**Kick-off: small underwater inspection ROV for fish farms**

Salmon farms must check their cage nets for tears and fouling, and divers are dear and often kept ashore by weather. We'll build a small tethered inspection ROV with camera and lamps, to order for single farms, about 20 a year. Each farm picks its own water probes: up to four, with M12 threads.

What it must do:
- Work at 100 m, sealed to IP68, in sea or fresh water at 0 to 20 °C.
- Run ahead at 0.9 m/s, and sidle along a net at 0.5 m/s with the camera facing it.
- Work beside slack netting without cutting it or being held by it.
- Carry 1 kg (weight in water) of a customer's own instruments without added buoyancy.

What it must fit:
- The workboat's locker: 950 mm long, 950 mm wide, 400 mm high.
- At most 55 kg in air, for the boat's davit and two people at the rail.
- Our surface unit, which delivers 300 V DC and 2,400 W at the vehicle.
- DIN 82101 A 0.4 shackles (14 mm jaw, 10 mm pin) for tether grip, safety line and lifting bridle. The tether may pull 600 N from astern or abeam. Lifting points must take twice the vehicle's weight.

A farm hand must be able to change a failed thruster on the boat with hand tools.

Parts and labour should stay under €25,000. We are a small machine shop for plastics and light metal. There is no money for moulds or dies, and two fitters do all the assembly.

The designer's answer:

**Ahead and sideways with the same thrusters**

I start with drag. The widest and highest outline I expect is about 0.82 × 0.35 m, or 0.287 m². With a drag coefficient of 1, 0.9 m/s costs ½ × 1000 × 0.287 × 0.81 = 116 N, and the tether adds to that. Sideways at 0.5 m/s costs about 36 N.

A 96 mm propeller at 2,000 rpm and 0.6 N m should give about 60 N. That is an estimate to be tested, but a plausible one: ideal flow through a duct of that size needs 86 W, and the shaft gives 0.6 × 209 = 126 W.

Four level thrusters, one near each corner, must share both directions. At 45° they give 170 N either way. Thrust falls as the vehicle approaches the propeller's pitch speed of 3.8 m/s, so at 0.9 m/s about 76 % is left: 129 N, which leaves 13 N for the tether. At 23° from the centreline they give 4 × 60 × cos 23° = 221 N, or 168 N under way, and still 94 N sideways. I take 23°.

Four upright thrusters give 240 N of heave and hold roll and pitch. They stand outside the side plates, since inside they would take the floats' room. The rear level propellers are left-handed, so that torques cancel when running ahead. The upright four turn the same way, and their 2.4 N m is left to the heading hold, which has 69 N m.

**One thruster, made eight times**

The cost aim and two fitters settle this: one thruster type, 160 a year, with only the clamp and the propeller's hand varying. The motor is a bought 50 mm frameless one. At 0.068 N m/A it needs 9 A for 0.6 N m, so no gearbox is needed.

A magnetic coupling would avoid a rotating seal, but adds magnets and a second set of bearings in the water. I use two 8 × 16 × 5 pressure seals with grease between them. At 100 m they see 1.0 MPa and π × 8 mm × 33 rev/s = 0.84 m/s, against ratings of 1.5 MPa and 1 m/s. Water pressure pushes the shaft in with 50 N; with thrust that makes 110 N on the 608 bearing, which is little for it. A 698 floats at the rear.

The stator is bonded into an aluminium pod, so its 9² × 1.1 = 89 W of copper loss goes straight to the water. Head, pod and tail are turned from 6061 and hard anodised. The tail is pushed on without turning, because a cable loop joins it to the driver.

The propeller runs in a turned acetal duct with 1.5 mm of tip clearance. The ducts have no grilles, which would cost thrust. If netting jams a propeller, the driver cuts out within 1 s.

**Dry room at 100 m**

I split the electronics into two equal housings: power, control and camera in one, and the customer's probes in the other. A change of probes then never opens the power housing, and tube, saddles and three of the four flanges are common. Side by side on the deck, the second would push the floats out by its 140 mm and take the width to about 956 mm, more than the locker has. It would also put 5 kg up between the floats, where it costs stability. So they stack, the sensor housing below the deck and the equipment housing above.

The tube is 6061, 130 mm across with a 5 mm wall. It buckles at about 2E/(1−ν²) × (5/130)³ = 8.8 MPa. That is without help from its ends. In acrylic, over 20 times less stiff, it would have little or no margin at 1.0 MPa even with that help, and would hold the heat in. The camera looks through a bought acrylic dome.

The converter makes 24 V. Full thrust with lamps and sensors takes 76 A, or 1,820 W, and at 97 % efficiency 56 W becomes heat. It sits under a bare 12 mm aluminium plate screwed to the rear cap; at an estimated 0.6 K/W it runs 34 K above the water.

**A frame that weighs nothing in water**

The frame needs about 1.25 m² of plate. In 6 mm aluminium, about the thinnest I would screw into on edge, it would be some 3 kg heavier than in HDPE and weigh nearly 13 kg in water. The foam to carry that adds over 5 kg, and the vehicle would reach about 57 kg. HDPE just floats, doesn't corrode and slides along netting.

So side plates, bottom plate, cheeks and wings are 15 mm HDPE, and the deck 12 mm. The shop routes them from sheet, which asks only for rounded inner corners. Screws pull on steel cross nuts in the plates, and 6 mm dowels take the shear. Four diagonal braces between bottom plate and deck stop the frame from racking.

Upright pods hang on milled aluminium arms. An arm alone would put 60 N × 74 mm on two M4 screws in one row, so the wing's hole holds the duct with 0.1 mm of play all round and takes the tipping.

The floats are rigid PVC foam, routed and painted; at 40 a year, a mould is out. Solid ones would lift about 9 kg too much, so they are arched underneath, and the arch also carries the cables. Tenons hold them in side plates and cheeks. Over 20 K the HDPE moves about 1 mm at the tenons' outer ends, where I leave 2 mm.

The tether pulls on a 12 mm aluminium lug with 11 mm holes. From abeam, 600 N acts 82 mm above its foot: 49 N m, and 22 MPa in the lug, where 6061-T6 yields at about 240. Prying over the 6 mm to its edge, the four lug screws see about 2 kN each, or 145 MPa, against 210 for even the softest class of A4. The foot is 140 mm wide to spread the pull over the deck.

**Cables, assembly and service**

Each thruster has its own 15 A fuse and a 6.5 mm lead that ends in a wet-mate plug. The leads leave the rear cap, pass the cheeks, run along the float arches and drop through the deck. No cable crosses a turning joint.

Thrusters and housings are built and pressure- or vacuum-tested on the bench. The sensor housing, level thrusters and braces go on the bottom plate; the equipment housing, cheeks and floats on the deck; the upright thrusters and lamps on the sides. Then the frame closes and the plugs are mated.

A level thruster comes off with two screws from below and its plug. An upright one drops out of its wing; its two screws are within easy reach only once the level one beside it is out, and in front the lamp and its holder must come off too. To open a housing, four flange screws and the rear cap's screws come out, and the tube slides forward off its tray with every cable still connected.

**Check against the brief**

- 100 m, IP68: to be tested. The tube has a factor of over 8 against buckling; seals and foam need the pressure tank. The pods have no leak probes or anodes of their own, so their anodising must stay whole. A scratch on deck would end that, so each pod needs a zinc anode before release, which isn't in the model yet.
- 0 to 20 °C: met for float play; heat to be tested (converter about 54 °C in the warmest water, by estimate).
- Sea and fresh water: it is trimmed for fresh; six spare skid holes take weights for the sea. To be tested.
- 0.9 m/s ahead, 0.5 m/s sideways: to be tested. The front pair throws its wash over its own pods and the frame.
- Netting: not met. The duct mouths I left open for thrust can draw in slack netting, cut it and be held by it, and a hand on deck can reach the blades. Before release both ends of all eight ducts need guards, tried in slack netting and with thrust and speed measured again, as they will take some of the 168 − 116 = 52 N left for the tether. The model doesn't have these guards yet.
- 1 kg of instruments: to be tested. Trim of 2 % on 49 kg gives 1.0 kg, with nothing over. The duct guards and pod anodes still to come will take from that, so the four trim weights, 0.5 kg each in water, must be lightened to match.
- Four M12 probes: met, four ports.
- Locker: met, 839 × 816 × 348 mm in 950 × 950 × 400 mm.
- 55 kg: not shown yet. The estimate is 49 kg, and trim for the sea adds about 1.4 kg of steel. The duct guards and pod anodes must together stay within the 4.6 kg left, and are to be drawn and weighed.
- 300 V, 2,400 W: met at full thrust, with 1,880 W drawn. With every driver at its current limit it is 96 A × 24 V / 0.97 = 2,375 W; that leaves 1 %, so the drivers' limits are to be tested.
- Tether, 600 N: lug and screws hold by calculation; the plastic deck is to be pull-tested.
- Shackles: met by size. Lug and gussets are 12 mm thick for the 14 mm jaw, with 11 and 12 mm holes for the 10 mm pin.
- Lifting at twice the weight: 250 N at each of four gussets. A dowel bears on the side plate with 250/(6 × 8) = 5 MPa, or 10 MPa if two legs take it all; HDPE yields at about 25. But sloping bridle legs add to that, so a proof lift is to be done.
- Thruster change with hand tools: met for the level four; to be tested on deck for the upright four, which need their neighbours taken off first.
- €25,000: not costed; parts and hours must be priced before release. One thruster type, common housings and routed sheet without moulds serve it.

design.py (build123d, millimetres) builds the pieces and their assembly, and ends with product, the parts list, where each made piece names the folder of its shop programs. Its other words: bodies: what moves as one, the first standing still; joins: how the copies of a body hold; joints: a tree, each at 0 in the pose drawn; cables: drawn only; order: each copy with the way it comes from, and how far; show: about six seconds of the product at work; yearly: how many are made in a year; spec: the ratings, loads, sizes and flows of such a product; drives: what moves each axis; tools: tool points with their payload; balances: it walks, flies, swims or balances. Part 1 of 3:

FILE: design.py
"""Eight-thruster inspection ROV for fish farms, rated to 100 m. x across, y aft, z up."""
import math

from build123d import *


# ---------------------------------------------------------------- frame
WIDTH, LENGTH, HEIGHT = 500, 820, 332
PLATE, THIN = 15, 12
INSIDE = WIDTH / 2 - PLATE
NOSE_R, SKID_R = 100, 35
BOTTOM_Z, DECK_TOP, WING_Z = 30, 207, 217
BOTTOM_TOP, DECK_Z, WING_TOP = BOTTOM_Z + PLATE, DECK_TOP - THIN, WING_Z + PLATE
WINDOW_L, WINDOW_H, WINDOW_Z, WINDOW_R = 644, 128, 114, 25
MORTISE_L, MORTISE_H, MORTISE_Y, MORTISE_Z, MORTISE_R = 215, 39, 228, 284, 10
POST_SLOT_W, POST_SLOT_H, POST_SLOT_Y, POST_SLOT_Z = 26, 69, 356, 143
SKID_PITCH, SKID_HOLE_Z = 132, 10
FRAME_SCREW_Y = (-385, -2 * SKID_PITCH, 0, 2 * SKID_PITCH, 385)
WING_SCREW_Y = (-385, -200, 0, 200, 385)
NUT_D, NUT_L, NUT_POCKET, NUT_IN, NUT_WAY, DECK_SCREW_Z = 10, 10, 9.95, 14, 23, 5  # cross nuts, pressed in from below
DOWEL_D, DOWEL_L, DOWEL_SEAT, DOWEL_HOLE, DOWEL_WAY = 6, 24, 16, 5.9, 6.1  # dowels locate the plates and take their shear
FRAME_DOWEL_Y, WING_DOWEL_Y, GUSSET_DOWEL_UP = 330, 140, 80
BAY_DEPTH, BAY_INNER, BAY_OUTER, BAY_R = 70, 108, 150, 40
BOTTOM_SLOTS = ((88, 140, 32, 220), (154, 114, 35, 172))  # x, y, width, length
SLOT_R = 8
CHEEK_X, NOTCH_DEPTH, NOTCH_R = 75, 60, 20
CHEEK_NUT_Y, CHEEK_NUT_Z = (-398, 0, 398), 11
CHEEK_WAY_Y, CHEEK_WAY_Z, CHEEK_WAY_L, CHEEK_WAY_H = 64, 273, 72, 50  # cable way and air vent
DECK_WAY_X, DECK_WAY_Y, DECK_WAY_W, DECK_WAY_L = 153, 230, 96, 240  # flooding and cable ways
TRUNK_X, TRUNK_Y, TRUNK_HOLE = 35, 300, 24
WING_W, LOBE_X, LOBE_Y, LOBE_R, LOBE_BLEND = 140, 58, 305, 100, 80
WING_HOLE_X, WING_HOLE_Y, WING_HOLE_D, DUCT_WAY = 101, 150, 10, 118.2  # the wing steadies the duct, and so takes the moment off the arm
GUSSET_Y, GUSSET_L, GUSSET_H, GUSSET_END = 68, 138, 94, 8
GUSSET_HOLES, GUSSET_HOLE_D = ((12.5, 64), (12.5, 28), (60, 12.5), (107, 12.5)), 12
GUSSET_SLOT, GUSSET_SLOT_W = ((30, 58), (85, 23)), 18
GUSSET_SCREW_UP, GUSSET_SCREW_OUT = (13, 46), (40, 122)
FLOAT_PLAY, TENON_END_PLAY, TENON = 0.8, 2, 12  # room for the paint; more at the tenons' outer ends, as the plates shrink in cold water
FLOAT_W = INSIDE - CHEEK_X - PLATE - 2 * FLOAT_PLAY
ARCH_FRONT, ARCH_REAR, ARCH_H, CROWN_Y, ARCH_R = -365, 330, 55, 103, 15  # flooded arch that sets lift and trim
CROWN_H = CHEEK_WAY_Z + CHEEK_WAY_H / 2 - DECK_TOP  # no higher than its vent, so that it traps no air
BRACE_Y, BRACE_X, BRACE_ANGLE, BRACE_D, BRACE_THREAD = 73, 219, 42.5, 8, 14
FOOT_L, FOOT_H, FOOT_CUT, FOOT_PIN, FOOT_SCREW = 30, 26, 7, 17, 8
EYE_W, EYE_L = 14, 26
BRACE_RISE = DECK_Z - BOTTOM_TOP - 2 * FOOT_PIN
BRACE_TOP_X = BRACE_X - BRACE_RISE / math.tan(math.radians(BRACE_ANGLE))
BRACE_L = BRACE_RISE / math.sin(math.radians(BRACE_ANGLE)) - 2 * EYE_L
ANCHOR_Y, ANCHOR_L, ANCHOR_H, ANCHOR_T, ANCHOR_CUT = 223, 95, 112, 12, 14
SHACKLE_Y, SHACKLE_Z, SHACKLE_D = 18.5, 90, 11  # for a shackle DIN 82101 A 0.4: jaw 14, pin 10
ANCHOR_FOOT_W, ANCHOR_FOOT_T, ANCHOR_SCREW, LUG_SCREW_Y = 140, 8, (58, 36), (-36, -12, 12, 36)
CLIP_X, CLIP_Y, CLIP_W, CLIP_T, CLIP_SCREW, TETHER_SOCKET_D, TETHER_SOCKET_L = -20, 338, 12, 1, 16, 16, 50  # the tether's socket overhangs the deck's notch
POST_X, POST_Y, POST_D, POST_H = -45, 236, 22, 107
POST_FOOT_D, POST_FOOT_H, POST_ROOT, WASHER_D, WASHER_T = 44, 8, 3, 15, 1.2  # the post's foot, and large washers under the deck
WEIGHT_L, WEIGHT_W, WEIGHT_H = 100, 30, 25  # trim for fresh water; the skids' spare holes take more for the sea
WEIGHT_Y, WEIGHT_Z = (-SKID_PITCH, 0), BOTTOM_Z - WEIGHT_H - 0.2
LOG_Y, LOG_D, LOG_H, LOG_SCREW_R, LOG_WAY = 290, 66, 25, 22, 16  # Doppler log

# ---------------------------------------------------------------- thrusters (z = 0 at the duct's narrow mouth, the pod toward -z; they run both ways)
UPRIGHT_X, UPRIGHT_Y, UPRIGHT_Z = 324, 307, 269
LEVEL_X, LEVEL_Y, LEVEL_Z, LEVEL_ANGLE = 145, 399, 105, 23
UPRIGHT_PORT, LEVEL_PORT = 20, 30  # the cable port's turn inboard, or down
DUCT_L, DUCT_R, OUTLET_R, THROAT_R, STRUT_R, LIP_R, DUCT_CROWN = 62, 59, 52, 49.5, 51, 3.5, 45
STRUT_Z, STRUT_L, STRUT_T, STRUT_ROOT = -44, 12, 6, 4
PROP_R, SPINNER_R, HUB_R, HUB_L, BLADE_Z, BLADES = 48, 9.5, 12.5, 30, -16, 4
BLADE = ((6, 17, 50, 4.6), (22, 31, 38, 3.8), (36, 40, 27, 3.2), (49, 41, 21, 2.6))  # radius, chord, angle, thickness
CONE_Z, CONE_R, PILOT_D, PILOT_L, HUB_SCREW_R, HUB_SCREW_Z = -31, 26, 38, 3, 14, -50
POD_R, HEAD_Z, POD_Z, TAIL_Z, BALL_Z, PORT_Z, PORT_SEAT, PORT_SPOT = 30, STRUT_Z - STRUT_L, -68, -126, -164, -169, 26.5, 14.5
# inside of the pod
LAND_D, LAND_L, SPIGOT_L, POD_THREAD, POD_PITCH, RELIEF_D, HOLLOW_D = 54, 11, 19, 52, 1, 50.4, 46
CORD, GROOVE_D, GROOVE_W, GROOVES = 2, 50.9, 2.7, (1.8, 6.3)  # O-ring 50 x 2, squeezed 22 %
SOCKET_LAND, SOCKET_THREAD, SOCKET_L, UNDERCUT_D = 12.5, 19.5, 22, 52.4
STATOR_D, STATOR_Z, STACK, STATOR_BORE, WINDING_D, WINDING = 50, -91, 30, 28, 44, 6
ROTOR_D, ROTOR_BORE, ROTOR_Z, ROTOR_L = 27, 10, -90, 32
SHAFT_D, COLLAR_D, SHAFT_TIP, PROP_SEAT_D = 8, 12, 6, 7  # the seals' lips pass clear over the propeller's seat and its cross hole
PIN_D, PIN_L, PIN_Z, PIN_SEAT = 2.5, 16, 2, 6.7  # the pin is a screw through hub and shaft; its key passes over the duct's rim
SEAL_D, SEAL_W, SEAL_GAP, SEAL_Z = 16, 5, 1.5, HEAD_Z - PILOT_L  # two pressure seals 8 x 16 x 5, with a chamber of grease between them
FRONT_D, FRONT_W, FRONT_Z = 22, 7, -73  # bearing 608, which locates the shaft both ways
SHAFT_CLIP_D, SHAFT_CLIP_T, BORE_CLIP_D, BORE_CLIP_T, CLIP_PLAY, CLIP_EDGE = 7.6, 0.8, 23, 1, 0.1, 1.5  # grooves of DIN 471 8 and DIN 472 22
REAR_D, REAR_W, PRELOAD, REAR_PLAY = 19, 6, 0.7, 0.3  # bearing 698, which floats between the web's lip and a wave washer
FRONT_SEAT_R, REAR_SEAT_R = FRONT_D / 2 + 0.005, REAR_D / 2 + 0.005  # H7
WEB_Z, WEB_HOLE, DRIVER_Z, DRIVER_SCREW_R, LEAD_AT, LEAD_HOLE = -128, 15, -137, 16, (-17, 5.5), 5
SHAFT_END = DRIVER_Z + PRELOAD
REAR_Z = SHAFT_END + REAR_W
DRIVER_D, DRIVER_BASE, DRIVER_FLAT, DRIVER_H, DRIVER_SOCKET_H = 42, 3, -14, 10, 4
MOTOR_SOCKET_X, SUPPLY_SOCKET_X = -5, 8
BAND_D, BAND_L, TAIL_LAND_D, TAIL_SPIGOT_L, TAIL_SCREW_Z = 54, 9, 52, 23, -131.5  # the tail is pushed on; its three screws lie by the clamp, or under it
TAIL_GROOVE_D, TAIL_GROOVES = 48.9, (13.5, 18)  # O-ring 48 x 2, squeezed 22 %, which passes clear under the screws' holes
TAIL_ROOM_D, TAIL_ROOM_Z = 38, -182
WET_STEM, WET_COLLAR, WET_THREAD, WET_D, WET_PLUG_L = 7, 5, 6, 13, 20  # wet-mate sockets and plugs
# clamps
RING_R, RING_BORE = 35, 60.1
ARM_Z, ARM_ROOT_Y, ARM_ROOT_W, ARM_SCREW, ARM_HOLE = 126, 78, 30, 9.5, 10
ARM_X = UPRIGHT_X - WIDTH / 2
SLIT, LUG_T, LUG_END, LUG_SCREW, CLAMP_FILLET = 3.5, 5, 46, 41, 3.5
STAND_Z, STAND_T, STAND_SLIT, STAND_GAP, STAND_L, STAND_FOOT, STAND_SCREW, PINCH_H = -127, 20, 5.5, 14, 66, 11, 24, 19
STAND_H = LEVEL_Z - BOTTOM_TOP

# ---------------------------------------------------------------- lamps
LAMP_X, LAMP_Y, LAMP_Z, LAMP_D, LAMP_FRONT, LAMP_BACK, BEZEL_D, BEZEL_L = 294.5, 360, 83, 44, 51, 21, 38, 18
LAMP_DISC_D, LAMP_DISC_T, LAMP_NECK_D, LAMP_FOOT_H, LAMP_SCREW_R, LAMP_RING_SCREW = 48, 7, 25, 15, 18.5, 9
LAMP_RING_SINK = 3
LAMP_RING_R, LAMP_RING_T, LAMP_RING_CORNER = 28, 25, 10
LAMP_RING_FLAT = LAMP_X - WIDTH / 2 - LAMP_FOOT_H

# ---------------------------------------------------------------- housings (origin in the middle, y aft)
UPPER_Y, LOWER_Y, AXIS_H = -174, 27, 71
TUBE_D, TUBE_BORE, TUBE_L, TUBE_LAND, TUBE_LAND_L = 130, 120, 296, 121, 26
COLLAR_L, FLANGE_BORE, FLANGE_SPIGOT = 24, 100, 22
FACE_Y = TUBE_L / 2 + COLLAR_L
TUBE_CORD, TUBE_GROOVE_D, TUBE_GROOVE_W, TUBE_GROOVES = 3, 116, 3.4, (4, 12)  # O-ring 115 x 3, squeezed 17 %
FACE_GROOVE_R, FACE_GROOVE_DEPTH = 52, 1.55  # O-ring 104 x 2
CAP_SCREW_R, CAP_SCREW_TURN, CAP_T, REAR_CAP_T, CAP_PILOT = 60.5, 15, 8, 10, 3
DOME_R, DOME_WALL, DOME_RIM_D, DOME_RIM_T = 52, 4, 114, 5
LEDGE_BORE, LEDGE_T, LEDGE_BREAK = 95, 2, 0.3  # the ledge under the dome's wall
SADDLE_R, SADDLE_BORE, SADDLE_T, SADDLE_GAP, SADDLE_NUT_X, SADDLE_NUT_Z = 70, 130.5, 25, 86, 57, 13
SADDLE_Y = (-161.5, -119.5, 119.5, 161.5)
TOP_LOCKS, SIDE_LOCKS = (60, 120), (0, 180)  # flange screws: the upper housing's are reached from above, the lower one's through the side windows
FLANGE_CONE_D, FLANGE_CONE_ANGLE = 117, 30  # leads the bulkhead from the tube into each flange
# rear caps, trays and what they carry
THRUSTER_PORTS = ((40, 8), (20, 8), (30, -10), (10, -10))  # right side; mirrored on the left
LAMP_PORT, TRUNK_PORT, DEPTH_PORT, VENT_PORT, TETHER_PORT = (30, 26), (10, 26), (-10, 26), (0, 43), (0, 8)
PROBE_PORTS, SONDE_PORTS = ((-33, -4), (-11, -4), (11, -4), (33, -4)), ((20, 28), (-20, 28))
EARTH_AT, LUG_H = (20, 39), 1
ANODE_Z, ANODE_D, ANODE_T, GLAND_L, GLAND_THREAD = -34, 24, 10, 16, 12
GLAND_BORE, GLAND_CHAMBER, GLAND_STOP = 5.2, 6.7, 2  # a thick cable's sheath ends in the chamber, and only its cores pass the stem
SHEET, BEND_R, TRAY_W, TRAY_TOP, TAB_W = 3.04, 3.5, 80, -13, 44
TRAY_FRONT, TRAY_END, FRONT_TAB_Z, BULKHEAD_SCREW, TAB_RELIEF, LAP_SCREW = -157, 25.5, 6, (10, 0), 10, (28, 18)
TRAY_WAY_Y, TRAY_WAY_W, TRAY_WAY_L = -58, 44, 16
COLD_W, COLD_T, COLD_FRONT, COLD_STEP, COLD_REAR = 84, 12, 10, 26, FACE_Y - CAP_PILOT
COLD_FOOT_W, COLD_FOOT_T, COLD_FOOT_Z, COLD_SCREW = 52, 8, -42, (12, -30)
SPACER = 5
BOARD_W, BOARD_L, BOARD_T, BOARD_Y, BOARD_R = 76, 170, 1.6, 33, 3
BOARD_HOLES = [(x, y) for y in (-80, 0, 80) for x in (-33, 33)]
BOARD_TOP = TRAY_TOP + SPACER + BOARD_T
THRUSTER_SOCKETS, SOCKET_PEG, SOCKET_PEG_D = [(29.5, y) for y in (15, 32, 49, 66)], (4.1, -4.2), 1.8  # Mega-Fit sockets on the board, right side
LAMP_SOCKET, TRUNK_SOCKET, POWER_STUDS = (19, 79), (0, 79), ((8, -8), (8, -21.4))
COMPUTER_SOCKET, ATTITUDE_SOCKET, DEPTH_SOCKET, LEAK_SOCKET = (-18, -78), (18, -78), (-26, -10), (-29, -24)
CONVERTER_Y, CONVERTER_W, CONVERTER_L, CONVERTER_H, CONVERTER_SCREW = 88.5, 61, 117, 13, (25.4, 53.3)  # full brick
MODEM_Y, MODEM_W, MODEM_L, MODEM_H, MODEM_SCREW = -100, 40, 60, 12, (15, 24)
FILTER_Y, FILTER_W, FILTER_L, FILTER_H, FILTER_SCREW = -20, 50, 40, 12, (20, 15)
COMPUTER_Y, COMPUTER_W, COMPUTER_L, COMPUTER_H, COMPUTER_CASE_W, COMPUTER_SCREW = -104, 56, 70, 10, 42, (24.5, 31)
ETHERNET_AT, SERIAL_AT, USB_AT, HEADER_H = (-14, 22), (0, 22), (12, -21), 4  # top-entry headers on the computer
LEAK_Z, LEAK_W, LEAK_H, LEAK_T = -46, 12, 6, 3  # at the foot of cap and bulkhead, below all that is live
# behind the dome
BULKHEAD_D, BULKHEAD_WAY, BULKHEAD_WAY_D = 99.4, (12, 30), 11
CAMERA_W, CAMERA_SCREW, CAMERA_SPACER, LENS_D, LENS_L = 38, 17, 8, 14, 35
ATTITUDE_AT, ATTITUDE_T, ATTITUDE_RIB = (32, 3), 9, (34.5, 8, 7, 26)  # the rib: x, y, width, length
ATTITUDE_OUTLINE, ATTITUDE_POSTS = ((22, -16), (46, -16), (46, 14), (27, 41), (22, 41)), ((26, -12), (42, -12), (26, 35))

# ---------------------------------------------------------------- threads and holes
PITCH = {2: 0.4, 2.5: 0.45, 3: 0.5, 4: 0.7, 5: 0.8, 6: 1, 8: 1.25, 10: 1.5, 12: 1.75}
CORE = {2: 1.6, 2.5: 2.05, 3: 2.5, 4: 3.3, 5: 4.2, 6: 5, 8: 6.8, 10: 8.5, 12: 10.2}
CLEAR = {2: 2.4, 2.5: 2.9, 3: 3.4, 4: 4.5, 5: 5.5}
KEY = {2: 1.5, 2.5: 2, 3: 2.5, 4: 3, 5: 4}
HEAD = {2: 3.8, 2.5: 4.5, 3: 5.5, 4: 7, 5: 8.5}
SINK = 0.2  # countersunk heads lie this far under the face
UP, DOWN = (0, 0, 1), (0, 0, -1)
SIDES = (1, -1)
CORNERS = ((1, -1), (-1, -1), (1, 1), (-1, 1))  # front right, front left, rear right, rear left
BASE = (Align.CENTER, Align.CENTER, Align.MIN)
HANG = (Align.CENTER, Align.CENTER, Align.MAX)


def polar(radius, angle):
    return radius * math.cos(math.radians(angle)), radius * math.sin(math.radians(angle))


def quad(x, y, at=0):
    return [(a * x, at + b * y) for a, b in CORNERS]


def drilled(at, along, d, depth, blind=False):
    return {"at": at, "along": along, "d": d, "depth": depth, "blind": blind}


def sunk(at, along, size, depth, sink=SINK):
    """Clearance hole with the countersink of ISO 10642."""
    return drilled(at, along, CLEAR[size], depth) | {"countersink": round(2.24 * size + 2 * sink, 2), "sink": sink}


def tapped(at, along, size, depth, blind=True):
    return drilled(at, along, CORE[size], depth + 3 * PITCH[size] * blind, blind) | {"tap": size, "tap_depth": depth}


def nut_pocket(at, along, to_screw, screw_way):
    """The floor stops a cross nut in line with its screw; the light press keeps it there, turned as it was put in."""
    return drilled(at, along, NUT_POCKET, to_screw + NUT_L / 2, True) | {"countersink": NUT_D + 1, "flat": True, "screw_way": screw_way}


def dowel_seat(at, along):
    return drilled(at, along, DOWEL_HOLE, DOWEL_SEAT, True)


def dowel_socket(at, along):
    return drilled(at, along, DOWEL_WAY, DOWEL_L - DOWEL_SEAT + 1, True) | {"countersink": DOWEL_D + 1}


def radial(hole, radius, angle, z, *sizes):
    """A hole from a round face toward its axis."""
    return hole((*polar(radius, angle), z), (*polar(-1, angle), 0), *sizes)


def cut_holes(holes):
    """Cuts the holes out of the part that is being built."""
    tools = []
    for hole in holes:
        r, depth = hole["d"] / 2, hole["depth"]
        wall = [(r, 1)]
        if "countersink" in hole:
            mouth = hole["countersink"] / 2
            wall = [(mouth, 1), (mouth, 0), (r, r - mouth)]
        if "tap" in hole:
            major, end = hole["tap"] / 2, -hole["tap_depth"]
            wall = [(major, 1), (major, end), (r, end)] if hole["blind"] else [(major, 1)]
        r = wall[-1][0]
        floor = [(r, -depth), (0, -depth - 0.6 * r * ("flat" not in hole))] if hole["blind"] else [(r, -depth - 0.5), (0, -depth - 0.5)]
        section = Face(Wire.make_polygon([(x, 0, z) for x, z in [(0, 1), *wall, *floor]]))
        tools.append(Solid.revolve(section, 360, Axis.Z).moved(facing(hole["at"], -Vector(hole["along"]))))
    add(tools, mode=Mode.SUBTRACT)


def facing(at, way):
    return Plane(at, z_dir=way).location


def outline(points, plane=Plane.XZ):
    """A closed sketch through the points; a third number is the radius of the arc that ends there, + if anticlockwise."""
    with BuildSketch(plane) as sketch:
        with BuildLine():
            for a, b in zip(points, [*points[1:], points[0]]):
                RadiusArc(a[:2], b[:2], -b[2]) if len(b) > 2 else Line(a[:2], b[:2])
        make_face()
    return sketch.sketch


def ring(inner, outer, z0, z1):
    """The section of a groove, sleeve or washer between two diameters."""
    return outline([(inner / 2, z0), (outer / 2, z0), (outer / 2, z1), (inner / 2, z1)])


# ---------------------------------------------------------------- places
HALVES = [Rot(0, 0, 0), Rot(0, 0, 180)]  # right, left
SIDE_AT = [half * Plane((INSIDE, 0, 0), (0, 1, 0), (1, 0, 0)).location for half in HALVES]
CHEEK_AT = [Plane((s * (CHEEK_X + PLATE / 2) - PLATE / 2, 0, DECK_TOP), (0, 1, 0), (1, 0, 0)).location for s in SIDES]
FLOAT_AT = [Plane((s * (INSIDE + CHEEK_X + PLATE) / 2 - FLOAT_W / 2, 0, DECK_TOP), (0, 1, 0), (1, 0, 0)).location for s in SIDES]
WING_AT = [half * Pos(WIDTH / 2, 0, WING_Z) for half in HALVES]
GUSSET_AT = [wing * Pos(0, s * GUSSET_Y, PLATE) * Rot(90, 0, 0) for wing in WING_AT for s in SIDES]
BOTTOM_AT, DECK_AT = Pos(0, 0, BOTTOM_Z), Pos(0, 0, DECK_Z)
HOUSING_AT = [Pos(0, UPPER_Y, DECK_TOP + AXIS_H), Pos(0, LOWER_Y, BOTTOM_TOP + AXIS_H)]
UPPER, LOWER = HOUSING_AT
FRONT_END, REAR_END = Pos(0, -FACE_Y, 0) * Rot(90, 0, 0), Pos(0, FACE_Y, 0) * Rot(0, 0, 180) * Rot(90, 0, 0)
END_AT = [UPPER * FRONT_END, UPPER * REAR_END, LOWER * FRONT_END * Rot(0, 0, 90), LOWER * REAR_END]
SADDLE_AT = [housing * Pos(0, y, 0) * Rot(90, 0, 0) for housing in HOUSING_AT for y in SADDLE_Y]
LEVEL_AT = [Plane((a * LEVEL_X, b * LEVEL_Y, LEVEL_Z), (-b * polar(1, LEVEL_ANGLE)[0], -a * polar(1, LEVEL_ANGLE)[1], 0),
                  (-a * polar(1, LEVEL_ANGLE)[1], b * polar(1, LEVEL_ANGLE)[0], 0)).location for a, b in CORNERS]
UPRIGHT_AT = [Pos(a * UPRIGHT_X, b * UPRIGHT_Y, UPRIGHT_Z) for a, b in CORNERS]
THRUSTER_AT = LEVEL_AT + UPRIGHT_AT
PORT_TURNS = [180 + LEVEL_PORT if a * b < 0 else -LEVEL_PORT for a, b in CORNERS] + [-b * (90 + a * UPRIGHT_PORT) for a, b in CORNERS]
POD_AT = [place * Rot(0, 0, turn) for place, turn in zip(THRUSTER_AT, PORT_TURNS)]
STAND_AT = [place * Pos(0, 0, STAND_Z) for place in LEVEL_AT]
ARM_AT = [Plane((a * UPRIGHT_X, b * UPRIGHT_Y, ARM_Z + PLATE / 2), (a, 0, 0), (0, 0, a * b)).location for a, b in CORNERS]
LAMP_AT = [Plane((s * LAMP_X, -LAMP_Y, LAMP_Z), (s, 0, 0), (0, -1, 0)).location for s in SIDES]
LAMP_FOOT_AT = [Plane((s * WIDTH / 2, -LAMP_Y, LAMP_Z), (0, 1, 0), (s, 0, 0)).location for s in SIDES]
FOOT_AT = [Plane((a * x, b * (BRACE_Y - THIN), z), (1, 0, 0), (0, -up, 0)).location
           for x, z, up in ((BRACE_X, BOTTOM_TOP, 1), (BRACE_TOP_X, DECK_Z, -1)) for a, b in CORNERS]
BRACE_AT = [Plane((a * BRACE_X, b * BRACE_Y, BOTTOM_TOP + FOOT_PIN), (0, 1, 0),
                  (-a * polar(1, BRACE_ANGLE)[0], 0, polar(1, BRACE_ANGLE)[1])).location * Pos(0, 0, EYE_L) for a, b in CORNERS]
EYE_AT = [brace * end * Plane((0, 0, -EYE_L), (0, 0, 1), (1, 0, 0)).location for brace in BRACE_AT for end in (Pos(), Pos(0, 0, BRACE_L) * Rot(180, 0, 0))]
ANCHOR_AT = Plane((0, ANCHOR_Y, DECK_TOP), (0, 1, 0), (1, 0, 0)).location
ANCHOR_FOOT_AT, CLIP_AT = Pos(0, ANCHOR_Y, DECK_TOP), Pos(CLIP_X, CLIP_Y, DECK_TOP + CLIP_T + TETHER_SOCKET_D / 2) * Rot(90, 0, 0)
WEIGHT_AT = [Plane((s * INSIDE, y, SKID_HOLE_Z), (0, s, 0), (s, 0, 0)).location for s in SIDES for y in WEIGHT_Y]
BOARD_AT = UPPER * Pos(0, BOARD_Y, TRAY_TOP + SPACER)
BULKHEAD_AT = [housing * Pos(0, TRAY_FRONT, 0) * Rot(90, 0, 0) for housing in HOUSING_AT]


def point(place, *at):
    return tuple((place * Pos(*at)).position)


def way(place, *along):
    return tuple((place * Pos(*along)).position - place.position)


# ---------------------------------------------------------------- holes of the frame
side_bottom_holes = [sunk((y, BOTTOM_Z + PLATE / 2, PLATE), DOWN, 5, PLATE) for y in FRAME_SCREW_Y]
side_deck_holes = [sunk((y, DECK_Z + DECK_SCREW_Z, PLATE), DOWN, 5, PLATE) for y in FRAME_SCREW_Y]
side_skid_holes = [sunk((k * SKID_PITCH, SKID_HOLE_Z, PLATE), DOWN, 5, PLATE) for k in range(-2, 3)]
side_lamp_holes = ([tapped((s * LAMP_Y + u, LAMP_Z + v, PLATE), DOWN, 4, PLATE, False) for s in SIDES for u, v in (polar(LAMP_SCREW_R, a) for a in range(0, 360, 45))]
                   + [drilled((s * LAMP_Y, LAMP_Z, PLATE), DOWN, CLEAR[4], PLATE) for s in SIDES])
side_wing_holes = [sunk((y, WING_Z + PLATE / 2, 0), UP, 5, PLATE) for y in WING_SCREW_Y]
side_gusset_holes = [sunk((s * GUSSET_Y, WING_TOP + z, 0), UP, 5, PLATE) for s in SIDES for z in GUSSET_SCREW_UP]
side_arm_holes = [drilled((s * (UPRIGHT_Y + ARM_ROOT_Y + t * ARM_SCREW), ARM_Z + PLATE / 2, 0), UP, CLEAR[4], PLATE) for s in SIDES for t in SIDES]
side_dowel_holes = ([dowel_socket((s * FRAME_DOWEL_Y, z, 0), UP) for s in SIDES for z in (BOTTOM_Z + PLATE / 2, DECK_Z + THIN / 2)]
                    + [dowel_socket((s * y, z, PLATE), DOWN) for s in SIDES for y, z in ((WING_DOWEL_Y, WING_Z + PLATE / 2), (GUSSET_Y, WING_TOP + GUSSET_DOWEL_UP))])
side_holes = side_bottom_holes + side_deck_holes + side_skid_holes + side_lamp_holes + side_wing_holes + side_gusset_holes + side_arm_holes + side_dowel_holes

bottom_saddle_holes = [sunk((s * SADDLE_NUT_X, LOWER_Y + y, 0), UP, 5, PLATE) for y in SADDLE_Y for s in SIDES]
bottom_stand_holes = [sunk((*point(stand, s * STAND_SCREW, 0, 0)[:2], 0), UP, 5, PLATE) for stand in STAND_AT for s in SIDES]
bottom_foot_holes = [sunk((*point(foot, s * FOOT_SCREW, 0, 0)[:2], 0), UP, 5, PLATE) for foot in FOOT_AT[:4] for s in SIDES]
bottom_log_holes = [drilled((s * LOG_SCREW_R, LOG_Y, PLATE), DOWN, CLEAR[4], PLATE) for s in SIDES]
bottom_nut_holes = [nut_pocket((s * (INSIDE - NUT_IN), y, 0), UP, PLATE / 2, (1, 0, 0)) for s in SIDES for y in FRAME_SCREW_Y]
bottom_dowel_holes = [dowel_seat((a * INSIDE, b * FRAME_DOWEL_Y, PLATE / 2), (-a, 0, 0)) for a, b in CORNERS]
bottom_holes = (bottom_saddle_holes + bottom_stand_holes + bottom_foot_holes + bottom_log_holes + bottom_nut_holes + bottom_dowel_holes
                + [drilled((s * INSIDE, y, PLATE / 2), (-s, 0, 0), CLEAR[5], NUT_WAY, True) for s in SIDES for y in FRAME_SCREW_Y])

deck_saddle_holes = [sunk((s * SADDLE_NUT_X, UPPER_Y + y, 0), UP, 5, THIN) for y in SADDLE_Y for s in SIDES]
deck_cheek_holes = [sunk((s * (CHEEK_X + PLATE / 2), y, 0), UP, 5, THIN) for s in SIDES for y in CHEEK_NUT_Y]
deck_anchor_holes = [drilled((x, y, 0), UP, CLEAR[5], THIN) for x, y in (*quad(*ANCHOR_SCREW, ANCHOR_Y), (POST_X, POST_Y))]
deck_clip_holes = [tapped((CLIP_X + CLIP_SCREW, CLIP_Y, THIN), DOWN, 5, THIN, False)]
deck_foot_holes = [sunk((*point(foot, s * FOOT_SCREW, 0, 0)[:2], THIN), DOWN, 5, THIN) for foot in FOOT_AT[4:] for s in SIDES]
deck_nut_holes = [nut_pocket((s * (INSIDE - NUT_IN), y, 0), UP, DECK_SCREW_Z, (1, 0, 0)) for s in SIDES for y in FRAME_SCREW_Y]
deck_dowel_holes = [dowel_seat((a * INSIDE, b * FRAME_DOWEL_Y, THIN / 2), (-a, 0, 0)) for a, b in CORNERS]
deck_holes = (deck_saddle_holes + deck_cheek_holes + deck_anchor_holes + deck_clip_holes + deck_foot_holes + deck_nut_holes + deck_dowel_holes
              + [drilled((s * INSIDE, y, DECK_SCREW_Z), (-s, 0, 0), CLEAR[5], NUT_WAY, True) for s in SIDES for y in FRAME_SCREW_Y])

cheek_nut_holes = [nut_pocket((y, CHEEK_NUT_Z, PLATE), DOWN, PLATE / 2, (0, 1, 0)) for y in CHEEK_NUT_Y]
cheek_holes = cheek_nut_holes + [drilled((y, 0, PLATE / 2), (0, 1, 0), CLEAR[5], NUT_WAY, True) for y in CHEEK_NUT_Y]
wing_gusset_holes = [sunk((x, s * GUSSET_Y, 0), UP, 5, PLATE) for s in SIDES for x in GUSSET_SCREW_OUT]
wing_nut_holes = [nut_pocket((NUT_IN, y, 0), UP, PLATE / 2, (1, 0, 0)) for y in WING_SCREW_Y]
wing_dowel_holes = [dowel_seat((0, s * WING_DOWEL_Y, PLATE / 2), (1, 0, 0)) for s in SIDES]
wing_holes = (wing_gusset_holes + wing_nut_holes + wing_dowel_holes + [drilled((WING_HOLE_X, s * WING_HOLE_Y, 0), UP, WING_HOLE_D, PLATE) for s in SIDES]
              + [drilled((0, y, PLATE / 2), (1, 0, 0), CLEAR[5], NUT_WAY, True) for y in WING_SCREW_Y])
gusset_dowel_holes = [dowel_seat((0, GUSSET_DOWEL_UP, 0), (1, 0, 0))]
gusset_holes = ([drilled((x, y, THIN / 2), DOWN, GUSSET_HOLE_D, THIN) for x, y in GUSSET_HOLES] + gusset_dowel_holes
                + [tapped((0, y, 0), (1, 0, 0), 5, 17) for y in GUSSET_SCREW_UP] + [tapped((x, 0, 0), (0, 1, 0), 5, 12) for x in GUSSET_SCREW_OUT])
foot_holes = [tapped((0, FOOT_PIN, THIN / 2), DOWN, 5, THIN, False)] + [tapped((s * FOOT_SCREW, 0, 0), (0, 1, 0), 5, 15) for s in SIDES]
eye_holes = [drilled((0, 0, THIN / 2), DOWN, CLEAR[5], THIN), tapped((EYE_L, 0, 0), (-1, 0, 0), 6, BRACE_THREAD + 2)]
anchor_holes = ([drilled((s * SHACKLE_Y, SHACKLE_Z, ANCHOR_T / 2), DOWN, SHACKLE_D, ANCHOR_T) for s in SIDES]
                + [tapped((y, ANCHOR_FOOT_T, 0), (0, 1, 0), 5, 19) for y in LUG_SCREW_Y])
anchor_lug_holes = [sunk((0, y, 0), UP, 5, ANCHOR_FOOT_T) for y in LUG_SCREW_Y]
anchor_foot_holes = (anchor_lug_holes + [tapped((x, y, 0), UP, 5, ANCHOR_FOOT_T, False) for x, y in quad(*ANCHOR_SCREW)]
                     + [drilled((POST_X, POST_Y - ANCHOR_Y, 0), UP, CLEAR[5], ANCHOR_FOOT_T)])
post_holes = [tapped((0, 0, 0), UP, 5, 22)]
weight_holes = [tapped((0, 0, 0), DOWN, 5, 22)]


# ---------------------------------------------------------------- frame pieces
def make_side_plate():
    with BuildPart() as part:
        with BuildSketch() as sketch:
            Rectangle(LENGTH, HEIGHT, align=(Align.CENTER, Align.MIN))
            fillet(sketch.vertices().group_by(Axis.Y)[-1], NOSE_R)
            fillet(sketch.vertices().group_by(Axis.Y)[0], SKID_R)
            with Locations((0, WINDOW_Z)):
                RectangleRounded(WINDOW_L, WINDOW_H, WINDOW_R, mode=Mode.SUBTRACT)
            with Locations([(s * MORTISE_Y, MORTISE_Z) for s in SIDES]):
                RectangleRounded(MORTISE_L, MORTISE_H, MORTISE_R, mode=Mode.SUBTRACT)
            with Locations([(s * POST_SLOT_Y, POST_SLOT_Z) for s in SIDES]):
                SlotOverall(POST_SLOT_H, POST_SLOT_W, rotation=90, mode=Mode.SUBTRACT)
        extrude(amount=PLATE)
        cut_holes(side_holes)
    return part.part


def make_bottom_plate():
    end, bay = LENGTH / 2, LENGTH / 2 - BAY_DEPTH
    edge = [(-INSIDE, -end), (-BAY_OUTER, -end), (-BAY_INNER, -bay), (BAY_INNER, -bay), (BAY_OUTER, -end), (INSIDE, -end)]
    with BuildPart() as part:
        with BuildSketch() as sketch:
            Polygon(*edge, *[(-x, -y) for x, y in edge], align=None)
            fillet([v for v in sketch.vertices() if abs(v.X) < INSIDE - 1], BAY_R)
            for x, y, width, length in BOTTOM_SLOTS:
                with Locations(quad(x, y)):
                    RectangleRounded(width, length, SLOT_R, mode=Mode.SUBTRACT)
            with Locations((0, LOG_Y)):
                Circle(LOG_WAY / 2, mode=Mode.SUBTRACT)
        extrude(amount=PLATE)
        cut_holes(bottom_holes)
    return part.part


def make_deck():
    with BuildPart() as part:
        with BuildSketch():
            Rectangle(2 * INSIDE, LENGTH)
            with Locations([(0, s * LENGTH / 2) for s in SIDES]):
                RectangleRounded(2 * CHEEK_X, 2 * NOTCH_DEPTH, NOTCH_R, mode=Mode.SUBTRACT)
            with Locations(quad(DECK_WAY_X, DECK_WAY_Y)):
                RectangleRounded(DECK_WAY_W, DECK_WAY_L, NOTCH_R, mode=Mode.SUBTRACT)
            with Locations((TRUNK_X, TRUNK_Y)):
                Circle(TRUNK_HOLE / 2, mode=Mode.SUBTRACT)
        extrude(amount=THIN)
        cut_holes(deck_holes)
    return part.part


def float_side():
    """The outline that floats and cheeks share with the top of the side plates."""
    with BuildSketch() as sketch:
        Rectangle(LENGTH, HEIGHT - DECK_TOP, align=(Align.CENTER, Align.MIN))
        fillet(sketch.vertices().group_by(Axis.Y)[-1], NOSE_R)
    return sketch.sketch


def make_cheek():
    with BuildPart() as part:
        with BuildSketch():
            add(float_side())
            with Locations([(s * MORTISE_Y, MORTISE_Z - DECK_TOP) for s in SIDES]):
                RectangleRounded(MORTISE_L, MORTISE_H, MORTISE_R, mode=Mode.SUBTRACT)
            with Locations((CHEEK_WAY_Y, CHEEK_WAY_Z - DECK_TOP)):
                RectangleRounded(CHEEK_WAY_L, CHEEK_WAY_H, MORTISE_R, mode=Mode.SUBTRACT)
        extrude(amount=PLATE)
        cut_holes(cheek_holes)
    return part.part


def make_float():
    """Rigid closed-cell PVC foam; four tenons hold it between cheek and side plate."""
    with BuildPart() as part:
        with BuildSketch() as sketch:
            add(float_side())
            with Locations((ARCH_FRONT, 0)):
                Rectangle(ARCH_REAR - ARCH_FRONT, 2 * ARCH_H, align=(Align.MIN, Align.CENTER), mode=Mode.SUBTRACT)
            Rectangle(2 * CROWN_Y, 2 * CROWN_H, mode=Mode.SUBTRACT)
            fillet([v for v in sketch.vertices() if abs(v.X) < LENGTH / 2 - 1 and 0 < v.Y <= CROWN_H], ARCH_R)
        extrude(amount=FLOAT_W)
        with BuildSketch(Plane.XY.offset(-TENON)):
            with Locations([(s * (MORTISE_Y - (TENON_END_PLAY - FLOAT_PLAY) / 2), MORTISE_Z - DECK_TOP) for s in SIDES]):
                RectangleRounded(MORTISE_L - TENON_END_PLAY - FLOAT_PLAY, MORTISE_H - 2 * FLOAT_PLAY, MORTISE_R)
        extrude(amount=FLOAT_W + 2 * TENON)
    return part.part


def make_wing():
    with BuildPart() as part:
        with BuildSketch() as sketch:
            with Locations([(LOBE_X, s * LOBE_Y) for s in SIDES]):
                Circle(LOBE_R)
            Rectangle(WING_W, 2 * LOBE_Y, align=(Align.MIN, Align.CENTER))
            Rectangle(LOBE_X, 2 * (LOBE_Y + LOBE_R), align=(Align.MIN, Align.CENTER))
            Rectangle(LOBE_R, 2 * LENGTH, align=(Align.MAX, Align.CENTER), mode=Mode.SUBTRACT)
            fillet([v for v in sketch.vertices() if abs(v.X - WING_W) < 0.01], LOBE_BLEND)
            with Locations([(ARM_X, s * UPRIGHT_Y) for s in SIDES]):
                Circle(DUCT_WAY / 2, mode=Mode.SUBTRACT)
        extrude(amount=PLATE)
        cut_holes(wing_holes)
    return part.part


def make_gusset():
    """The vehicle is lifted by a four-leg bridle, on shackles DIN 82101 A 0.4 in the gussets' top holes, which stand round its centre of gravity."""
    with BuildPart() as part:
        with BuildSketch() as sketch:
            Polygon((0, 0), (GUSSET_L, 0), (GUSSET_L, GUSSET_END), (GUSSET_END - 2, GUSSET_H), (0, GUSSET_H), align=None)
            fillet([v for v in sketch.vertices() if v.X or v.Y], 3)
            SlotArc(Edge.make_line(*GUSSET_SLOT), GUSSET_SLOT_W, mode=Mode.SUBTRACT)
        extrude(amount=THIN / 2, both=True)
        cut_holes(gusset_holes)
    return part.part


def make_brace_foot():
    with BuildPart() as part:
        with BuildSketch() as sketch:
            Rectangle(FOOT_L, FOOT_H, align=(Align.CENTER, Align.MIN))
            chamfer(sketch.vertices().group_by(Axis.Y)[-1], FOOT_CUT)
        extrude(amount=THIN / 2, both=True)
        cut_holes(foot_holes)
    return part.part


def make_brace_eye():
    with BuildPart() as part:
        with BuildSketch():
            Circle(EYE_W / 2)
            Rectangle(EYE_L, EYE_W, align=(Align.MIN, Align.CENTER))
        extrude(amount=THIN / 2, both=True)
        cut_holes(eye_holes)
    return part.part


BRACE_END = [(2.3, -BRACE_THREAD), (3, 0.7 - BRACE_THREAD), (3, 0), (BRACE_D / 2, 0)]  # M6
BRACE_RELIEF = (4.6, -2, 0)


def make_brace_rod():
    with BuildPart() as part:
        revolve(outline([(0, -BRACE_THREAD), *BRACE_END, *[(r, BRACE_L - z) for r, z in BRACE_END[::-1]], (0, BRACE_L + BRACE_THREAD)]), Axis.Z)
        d, z0, z1 = BRACE_RELIEF
        for a, b in ((z0, z1), (BRACE_L - z1, BRACE_L - z0)):
            revolve(ring(d, BRACE_D, a, b), Axis.Z, mode=Mode.SUBTRACT)
    return part.part


def make_tether_anchor():
    """Takes the shackles of the tether's grip and of its safety line."""
    with BuildPart() as part:
        with BuildSketch() as sketch:
            with Locations((0, ANCHOR_FOOT_T)):
                Rectangle(ANCHOR_L, ANCHOR_H - ANCHOR_FOOT_T, align=(Align.CENTER, Align.MIN))
            chamfer(sketch.vertices().group_by(Axis.Y)[-1], ANCHOR_CUT)
        extrude(amount=ANCHOR_T / 2, both=True)
        cut_holes(anchor_holes)
    return part.part


def make_anchor_foot():
    """Spreads a pull from abeam over the deck, from cheek to cheek."""
    with BuildPart() as part:
        with BuildSketch():
            RectangleRounded(ANCHOR_FOOT_W, ANCHOR_L, SLOT_R)
        extrude(amount=ANCHOR_FOOT_T)
        cut_holes(anchor_foot_holes)
    return part.part


POST = [(POST_D / 2 - 0.5, POST_H), (POST_D / 2, POST_H - 0.5), (POST_D / 2, POST_FOOT_H + POST_ROOT), (POST_D / 2 + POST_ROOT, POST_FOOT_H, POST_ROOT),
        (POST_FOOT_D / 2 - 0.5, POST_FOOT_H), (POST_FOOT_D / 2, POST_FOOT_H - 0.5), (POST_FOOT_D / 2, 0)]


def make_tether_post():
    """The tether's slack is tied to it, so that the plug takes no load."""
    with BuildPart() as part:
        revolve(outline([(0, POST_H), *POST, (0, 0)]), Axis.Z)
        cut_holes(post_holes)
    return part.part


def make_trim_weight():
    """One screw holds it to the skid; the bottom plate keeps it from turning."""
    with BuildPart() as part:
        with Locations((0, WEIGHT_Z - SKID_HOLE_Z, 0)):
            Box(WEIGHT_L, WEIGHT_H, WEIGHT_W, align=(Align.CENTER, Align.MIN, Align.MAX))
        cut_holes(weight_holes)
    return part.part


# ---------------------------------------------------------------- thruster pieces
DUCT_BULGE = 200
DUCT_OUT = [(DUCT_R - LIP_R, -DUCT_L), (DUCT_R, LIP_R - DUCT_L, LIP_R), (DUCT_R, -DUCT_CROWN), (OUTLET_R, 0, DUCT_BULGE)]
DUCT_IN = [(THROAT_R, 0), (THROAT_R, STRUT_Z), (STRUT_R, STRUT_Z), (STRUT_R, LIP_R - DUCT_L), (STRUT_R + LIP_R, -DUCT_L, LIP_R)]
STRUT_MID = STRUT_Z - STRUT_L / 2
SPOKES = [polar(1, a) for a in range(0, 360, 90)]
duct_holes = [sunk((DUCT_R * u, DUCT_R * v, STRUT_MID), (-u, -v, 0), 3, DUCT_R - STRUT_R) for u, v in SPOKES]


def make_duct():
    with BuildPart() as part:
        revolve(outline(DUCT_OUT + DUCT_IN), Axis.Z)
        cut_holes(duct_holes)
    return part.part


HUB_SCREWS = [polar(HUB_SCREW_R, a) for a in range(45, 360, 90)]
HUB_BORE, HUB_POCKET, STRUT_TIP = 9, 6.4, STRUT_R - 0.05
HUB_CONE = [(HUB_BORE / 2, CONE_Z), (HUB_R, CONE_Z), (CONE_R, STRUT_Z, -35)]
HUB_PILOT = [(PILOT_D / 2 - 0.02, HEAD_Z), (PILOT_D / 2 - 0.02, SEAL_Z + 0.6), (PILOT_D / 2 - 0.4, SEAL_Z + 0.2), (HUB_BORE / 2, SEAL_Z + 0.2)]
hub_holes = ([drilled((x, y, HUB_SCREW_Z), DOWN, CLEAR[3], HUB_SCREW_Z - SEAL_Z) for x, y in HUB_SCREWS]
             + [tapped((STRUT_TIP * u, STRUT_TIP * v, STRUT_MID), (-u, -v, 0), 3, 9) for u, v in SPOKES])


def make_strut_hub():
    """Carries the duct on four struts, and keeps the shaft seals in the head."""
    with BuildPart() as part:
        revolve(outline([*HUB_CONE, (CONE_R, HEAD_Z), *HUB_PILOT]), Axis.Z)
        with BuildSketch(Plane.XY.offset(HEAD_Z)) as sketch:
            Circle(CONE_R)
            Rectangle(2 * DUCT_R, STRUT_T)
            Rectangle(STRUT_T, 2 * DUCT_R)
            fillet([v for v in sketch.vertices() if math.hypot(v.X, v.Y) < CONE_R + 1], STRUT_ROOT)
            Circle(STRUT_TIP, mode=Mode.INTERSECT)
            Circle(HUB_BORE / 2, mode=Mode.SUBTRACT)
        extrude(amount=STRUT_L)
        with Locations([(x, y, HUB_SCREW_Z) for x, y in HUB_SCREWS]):
            Cylinder(HUB_POCKET / 2, CONE_Z - HUB_SCREW_Z, align=BASE, mode=Mode.SUBTRACT)
        cut_holes(hub_holes)
    return part.part


# The head's spigot, from its shoulder: O-ring land, relief, thread M52 x 1.
SPIGOT = [(POD_R, 0), (LAND_D / 2 - 0.03, 0), (LAND_D / 2 - 0.03, LAND_L - 0.5), (LAND_D / 2 - 0.5, LAND_L), (POD_THREAD / 2, LAND_L),
          (POD_THREAD / 2, SPIGOT_L - 0.7), (POD_THREAD / 2 - 0.7, SPIGOT_L)]
SPIGOT_GROOVES = [(GROOVE_D, z, z + GROOVE_W) for z in GROOVES] + [(RELIEF_D, LAND_L, LAND_L + 2)]
HEAD_NOSE = [(CONE_R, HEAD_Z), (POD_R, POD_Z, -20)]
BORE_GROOVE = (BORE_CLIP_D, FRONT_Z - FRONT_W - BORE_CLIP_T - CLIP_PLAY, FRONT_Z - FRONT_W)
SEAT_MOUTH = BORE_GROOVE[1] - CLIP_EDGE
HEAD_BACK = [(HOLLOW_D / 2, POD_Z - SPIGOT_L), (HOLLOW_D / 2, SEAT_MOUTH), (FRONT_D / 2 + 0.4, SEAT_MOUTH), (FRONT_SEAT_R, SEAT_MOUTH + 0.4),
             (FRONT_SEAT_R, FRONT_Z), (8.5, FRONT_Z), (8.5, FRONT_Z + 1.2), (HUB_BORE / 2, FRONT_Z + 1.2)]
SEAL_FLOOR = SEAL_Z - 2 * SEAL_W - SEAL_GAP
HEAD_FRONT = [(PILOT_D / 2 + 0.4, HEAD_Z), (PILOT_D / 2, HEAD_Z - 0.4), (PILOT_D / 2, SEAL_Z), (SEAL_D / 2 + 0.3, SEAL_Z), (SEAL_D / 2, SEAL_Z - 0.8),
              (SEAL_D / 2, SEAL_FLOOR), (HUB_BORE / 2, SEAL_FLOOR)]
head_holes = [tapped((x, y, SEAL_Z), DOWN, 3, 8) for x, y in HUB_SCREWS]


def make_pod_head():
    with BuildPart() as part:
        revolve(outline([*HEAD_NOSE, *[(r, POD_Z - z) for r, z in SPIGOT[1:]], *HEAD_BACK, *HEAD_FRONT[::-1]]), Axis.Z)
        for d, z0, z1 in SPIGOT_GROOVES:
            revolve(ring(d, 2 * POD_R, POD_Z - z0, POD_Z - z1), Axis.Z, mode=Mode.SUBTRACT)
        revolve(ring(FRONT_D - 1, *BORE_GROOVE), Axis.Z, mode=Mode.SUBTRACT)
        cut_holes(head_holes)
    return part.part


# The pod's socket for the head, from its mouth: 20 degree lead-in, O-ring land, thread M52 x 1.
SOCKET = [(LAND_D / 2 + 0.55, 0), (LAND_D / 2, 1.5), (LAND_D / 2, SOCKET_LAND), (POD_THREAD / 2, SOCKET_LAND), (POD_THREAD / 2, SOCKET_L)]
STATOR_SEAT = [(STATOR_D / 2 + 0.45, POD_Z - SOCKET_L), (STATOR_D / 2, POD_Z - SOCKET_L - 0.8), (STATOR_D / 2, STATOR_Z - STACK), (HOLLOW_D / 2, STATOR_Z - STACK),
               (HOLLOW_D / 2, WEB_Z), (WEB_HOLE / 2, WEB_Z)]
REAR_SEAT = [(REAR_SEAT_R + 0.4, DRIVER_Z), (REAR_SEAT_R, DRIVER_Z + 0.4), (REAR_SEAT_R, REAR_Z + REAR_PLAY), (WEB_HOLE / 2, REAR_Z + REAR_PLAY)]
TAIL_END, DRIVER_ROOM_R, TAIL_SCREWS = TAIL_Z - TAIL_SPIGOT_L, DRIVER_D / 2 + 1, (0, 120, 240)
# The pod's spigot for the tail, from its end: O-ring land, then the band that takes the screws.
POD_SPIGOT = [(TAIL_LAND_D / 2 - 0.53, TAIL_END), (TAIL_LAND_D / 2 - 0.03, TAIL_END + 0.5), (TAIL_LAND_D / 2 - 0.03, TAIL_Z - BAND_L), (BAND_D / 2 - 0.53, TAIL_Z - BAND_L),
              (BAND_D / 2 - 0.03, TAIL_Z - BAND_L + 0.5), (BAND_D / 2 - 0.03, TAIL_Z), (POD_R, TAIL_Z)]
POD_GROOVES = [(TAIL_GROOVE_D, TAIL_Z - z - GROOVE_W, TAIL_Z - z) for z in TAIL_GROOVES]
pod_holes = ([tapped((0, s * DRIVER_SCREW_R, DRIVER_Z), UP, 3, WEB_Z - DRIVER_Z, False) for s in SIDES]
             + [drilled((LEAD_AT[0], s * LEAD_AT[1], DRIVER_Z), UP, LEAD_HOLE, WEB_Z - DRIVER_Z) for s in SIDES]
             + [radial(tapped, BAND_D / 2, a, TAIL_SCREW_Z, 3, 8) for a in TAIL_SCREWS])


def make_pod():
    with BuildPart() as part:
        revolve(outline([(POD_R, POD_Z), *[(r, POD_Z - z) for r, z in SOCKET], *STATOR_SEAT, *REAR_SEAT[::-1],
                         (DRIVER_ROOM_R, DRIVER_Z), (DRIVER_ROOM_R, TAIL_END), *POD_SPIGOT]), Axis.Z)
        revolve(ring(STATOR_D + 1, UNDERCUT_D, POD_Z - SOCKET_THREAD, POD_Z - SOCKET_L), Axis.Z, mode=Mode.SUBTRACT)
        for d, z0, z1 in POD_GROOVES:
            revolve(ring(d, 2 * POD_R, z0, z1), Axis.Z, mode=Mode.SUBTRACT)
        cut_holes(pod_holes)
    return part.part


TAIL_OUT = [(0, BALL_Z - POD_R), (POD_R, BALL_Z, POD_R), (POD_R, TAIL_Z)]

# From the mouth: the screws' band, 20 degree lead-in, O-ring land, and the room for the driver's leads.
TAIL_IN = [(BAND_D / 2 + 0.5, TAIL_Z), (BAND_D / 2, TAIL_Z - 0.5), (BAND_D / 2, TAIL_Z - BAND_L - 0.5), (TAIL_LAND_D / 2, TAIL_Z - BAND_L - 3.3), (TAIL_LAND_D / 2, TAIL_END - 0.5),
           (HOLLOW_D / 2, TAIL_END - 0.5), (HOLLOW_D / 2, BALL_Z + 6), (TAIL_ROOM_D / 2, BALL_Z + 2), (TAIL_ROOM_D / 2, TAIL_ROOM_Z)]
tail_port_holes = [tapped((PORT_SEAT, 0, PORT_Z), (-1, 0, 0), 10, PORT_SEAT - TAIL_ROOM_D / 2 + 1, False)]
tail_screw_holes = [radial(sunk, POD_R, a, TAIL_SCREW_Z, 3, POD_R - BAND_D / 2) for a in TAIL_SCREWS]


def make_pod_tail():
    with BuildPart() as part:
        revolve(outline([*TAIL_OUT, *TAIL_IN, (0, TAIL_ROOM_Z)]), Axis.Z)
        with Locations(facing((PORT_SEAT, 0, PORT_Z), (1, 0, 0))):
            Cylinder(PORT_SPOT / 2, 5, align=BASE, mode=Mode.SUBTRACT)
        cut_holes(tail_port_holes + tail_screw_holes)
    return part.part


TRACK_R, JOURNAL_R, ROTOR_SEAT_R = SHAFT_D / 2 - 0.04, SHAFT_D / 2 + 0.002, ROTOR_BORE / 2 - 0.015  # seals, under 0.02 of hard chrome; bearings k5; rotor bonded
SHAFT_FRONT = [(PROP_SEAT_D / 2 - 0.5, SHAFT_TIP), (PROP_SEAT_D / 2, SHAFT_TIP - 0.5), (PROP_SEAT_D / 2, CONE_Z), (TRACK_R, CONE_Z - 2), (TRACK_R, FRONT_Z + 0.7),
               (JOURNAL_R, FRONT_Z + 0.2), (JOURNAL_R, FRONT_Z - FRONT_W), (COLLAR_D / 2, FRONT_Z - FRONT_W), (COLLAR_D / 2, ROTOR_Z)]
SHAFT_REAR = [(JOURNAL_R - 0.4, SHAFT_END), (JOURNAL_R, SHAFT_END + 0.7), (JOURNAL_R, REAR_Z), (ROTOR_SEAT_R - 0.3, REAR_Z), (ROTOR_SEAT_R, REAR_Z + 0.8),
              (ROTOR_SEAT_R, ROTOR_Z)]
SHAFT_GROOVE = (SHAFT_CLIP_D, FRONT_Z, FRONT_Z + SHAFT_CLIP_T + CLIP_PLAY)
shaft_holes = [radial(tapped, PROP_SEAT_D / 2, 90, PIN_Z, PIN_D, PROP_SEAT_D, False)]


def make_shaft():
    with BuildPart() as part:
        revolve(outline([(0, SHAFT_TIP), *SHAFT_FRONT, *SHAFT_REAR[::-1], (0, SHAFT_END)]), Axis.Z)
        revolve(ring(SHAFT_GROOVE[0], COLLAR_D, *SHAFT_GROOVE[1:]), Axis.Z, mode=Mode.SUBTRACT)
        cut_holes(shaft_holes)
    return part.part


def propeller(hand):
    with BuildPart() as blade:
        for radius, chord, angle, thickness in BLADE:
            with BuildSketch(Plane.YZ.offset(radius)):
                with Locations((0, BLADE_Z)):
                    Ellipse(chord / 2, thickness / 2, rotation=hand * angle)
        loft()
        Cylinder(PROP_R, 4 * HUB_L, mode=Mode.INTERSECT)
    with BuildPart() as part:
        revolve(outline([(0, -HUB_L), (HUB_R, -HUB_L), (SPINNER_R, 0.5), (0, SPINNER_R + 0.5, SPINNER_R)]), Axis.Z)
        with PolarLocations(0, BLADES):
            add(blade.part)
        bore = PROP_SEAT_D / 2 + 0.1
        revolve(outline([(0, -HUB_L), (bore + 0.5, -HUB_L), (bore, 0.5 - HUB_L), (bore, SHAFT_TIP + 0.5), (0, SHAFT_TIP + 0.5)]), Axis.Z, mode=Mode.SUBTRACT)
        with Locations((0, 0, PIN_Z)):
            Cylinder(PIN_D / 2 + 0.1, 2 * HUB_R, rotation=(90, 0, 0), mode=Mode.SUBTRACT)
        with Locations(facing((0, PIN_SEAT, PIN_Z), (0, 1, 0))):
            Cylinder(HEAD[PIN_D] / 2 + 0.2, HUB_R, align=BASE, mode=Mode.SUBTRACT)
    return part.part


def make_right_propeller():
    return propeller(1)


def make_left_propeller():
    """For the rear level pair."""
    return propeller(-1)


LUG_X = SLIT / 2 + LUG_T
arm_pinch_holes = [drilled((LUG_X, -LUG_SCREW, 0), (-1, 0, 0), CLEAR[4], LUG_T), tapped((-LUG_X, -LUG_SCREW, 0), (1, 0, 0), 4, LUG_T, False)]
arm_holes = (arm_pinch_holes + [tapped((-ARM_X, ARM_ROOT_Y + s * ARM_SCREW, 0), (1, 0, 0), 4, 12) for s in SIDES]
             + [drilled((12 - ARM_X, ARM_ROOT_Y, PLATE / 2), DOWN, ARM_HOLE, PLATE)])


def make_thruster_arm():
    root_out, root_in, tip_out, tip_in = (-ARM_X, ARM_ROOT_Y + ARM_ROOT_W / 2), (-ARM_X, ARM_ROOT_Y - ARM_ROOT_W / 2), (19, 27), (-20, 26)
    with BuildPart() as part:
        with BuildSketch() as sketch:
            Circle(RING_R)
            add(outline([root_in, (*tip_in, -66), tip_out, (*root_out, 104)], Plane.XY))
            Rectangle(2 * LUG_X, LUG_END, align=(Align.CENTER, Align.MAX))
            fillet([v for v in sketch.vertices() if abs(math.hypot(v.X, v.Y) - RING_R) < 0.01 and abs(v.Y) > 1], CLAMP_FILLET)
            Circle(RING_BORE / 2, mode=Mode.SUBTRACT)
            Rectangle(SLIT, LUG_END, align=(Align.CENTER, Align.MAX), mode=Mode.SUBTRACT)
        extrude(amount=PLATE / 2, both=True)
        cut_holes(arm_holes)
    return part.part


LEG_X = STAND_GAP / 2 + LUG_T
stand_lock_holes = [radial(sunk, RING_R, 90, TAIL_SCREW_Z - STAND_Z, 3, RING_R - POD_R)]
stand_holes = ([drilled((LEG_X, PINCH_H - STAND_H, 0), (-1, 0, 0), CLEAR[4], 2 * LEG_X)] + stand_lock_holes
               + [tapped((s * STAND_SCREW, -STAND_H, 0), (0, 1, 0), 5, STAND_FOOT, False) for s in SIDES])


def make_thruster_stand():
    """The ring is pinched before the feet are screwed down; the tail's top screw passes through it, and takes thrust and torque whatever the pinch."""
    with BuildPart() as part:
        with BuildSketch() as sketch:
            Circle(RING_R)
            Rectangle(2 * LEG_X, STAND_H, align=(Align.CENTER, Align.MAX))
            with Locations((0, -STAND_H)):
                Rectangle(STAND_L, STAND_FOOT, align=(Align.CENTER, Align.MIN))
            fillet([v for v in sketch.vertices() if abs(abs(v.X) - LEG_X) < 0.01 and v.Y > 1 - STAND_H], CLAMP_FILLET)
            Circle(POD_R, mode=Mode.SUBTRACT)
            Rectangle(STAND_SLIT, STAND_H, align=(Align.CENTER, Align.MAX), mode=Mode.SUBTRACT)
            with Locations((0, -STAND_H)):
                RectangleRounded(STAND_GAP, 2 * STAND_FOOT, CLAMP_FILLET, mode=Mode.SUBTRACT)
        extrude(amount=STAND_T / 2, both=True)
        cut_holes(stand_holes)
    return part.part


# ---------------------------------------------------------------- lamp holder
LAMP_FOOT = [(LAMP_NECK_D / 2, LAMP_FOOT_H), (LAMP_NECK_D / 2, LAMP_DISC_T), (LAMP_DISC_D / 2 - 0.5, LAMP_DISC_T), (LAMP_DISC_D / 2, LAMP_DISC_T - 0.5), (LAMP_DISC_D / 2, 0)]
lamp_foot_plate_holes = [sunk((s * LAMP_SCREW_R, 0, LAMP_DISC_T), DOWN, 4, LAMP_DISC_T) for s in SIDES]
lamp_foot_ring_holes = [sunk((0, s * LAMP_RING_SCREW, 0), UP, 4, LAMP_FOOT_H, LAMP_RING_SINK) for s in SIDES]
lamp_foot_holes = lamp_foot_plate_holes + lamp_foot_ring_holes
lamp_ring_holes = ([tapped((-LAMP_RING_FLAT, s * LAMP_RING_SCREW, 0), (1, 0, 0), 4, 11, False) for s in SIDES]
                   + [tapped((LAMP_RING_R, 0, 0), (-1, 0, 0), 3, LAMP_RING_R - LAMP_D / 2, False)])
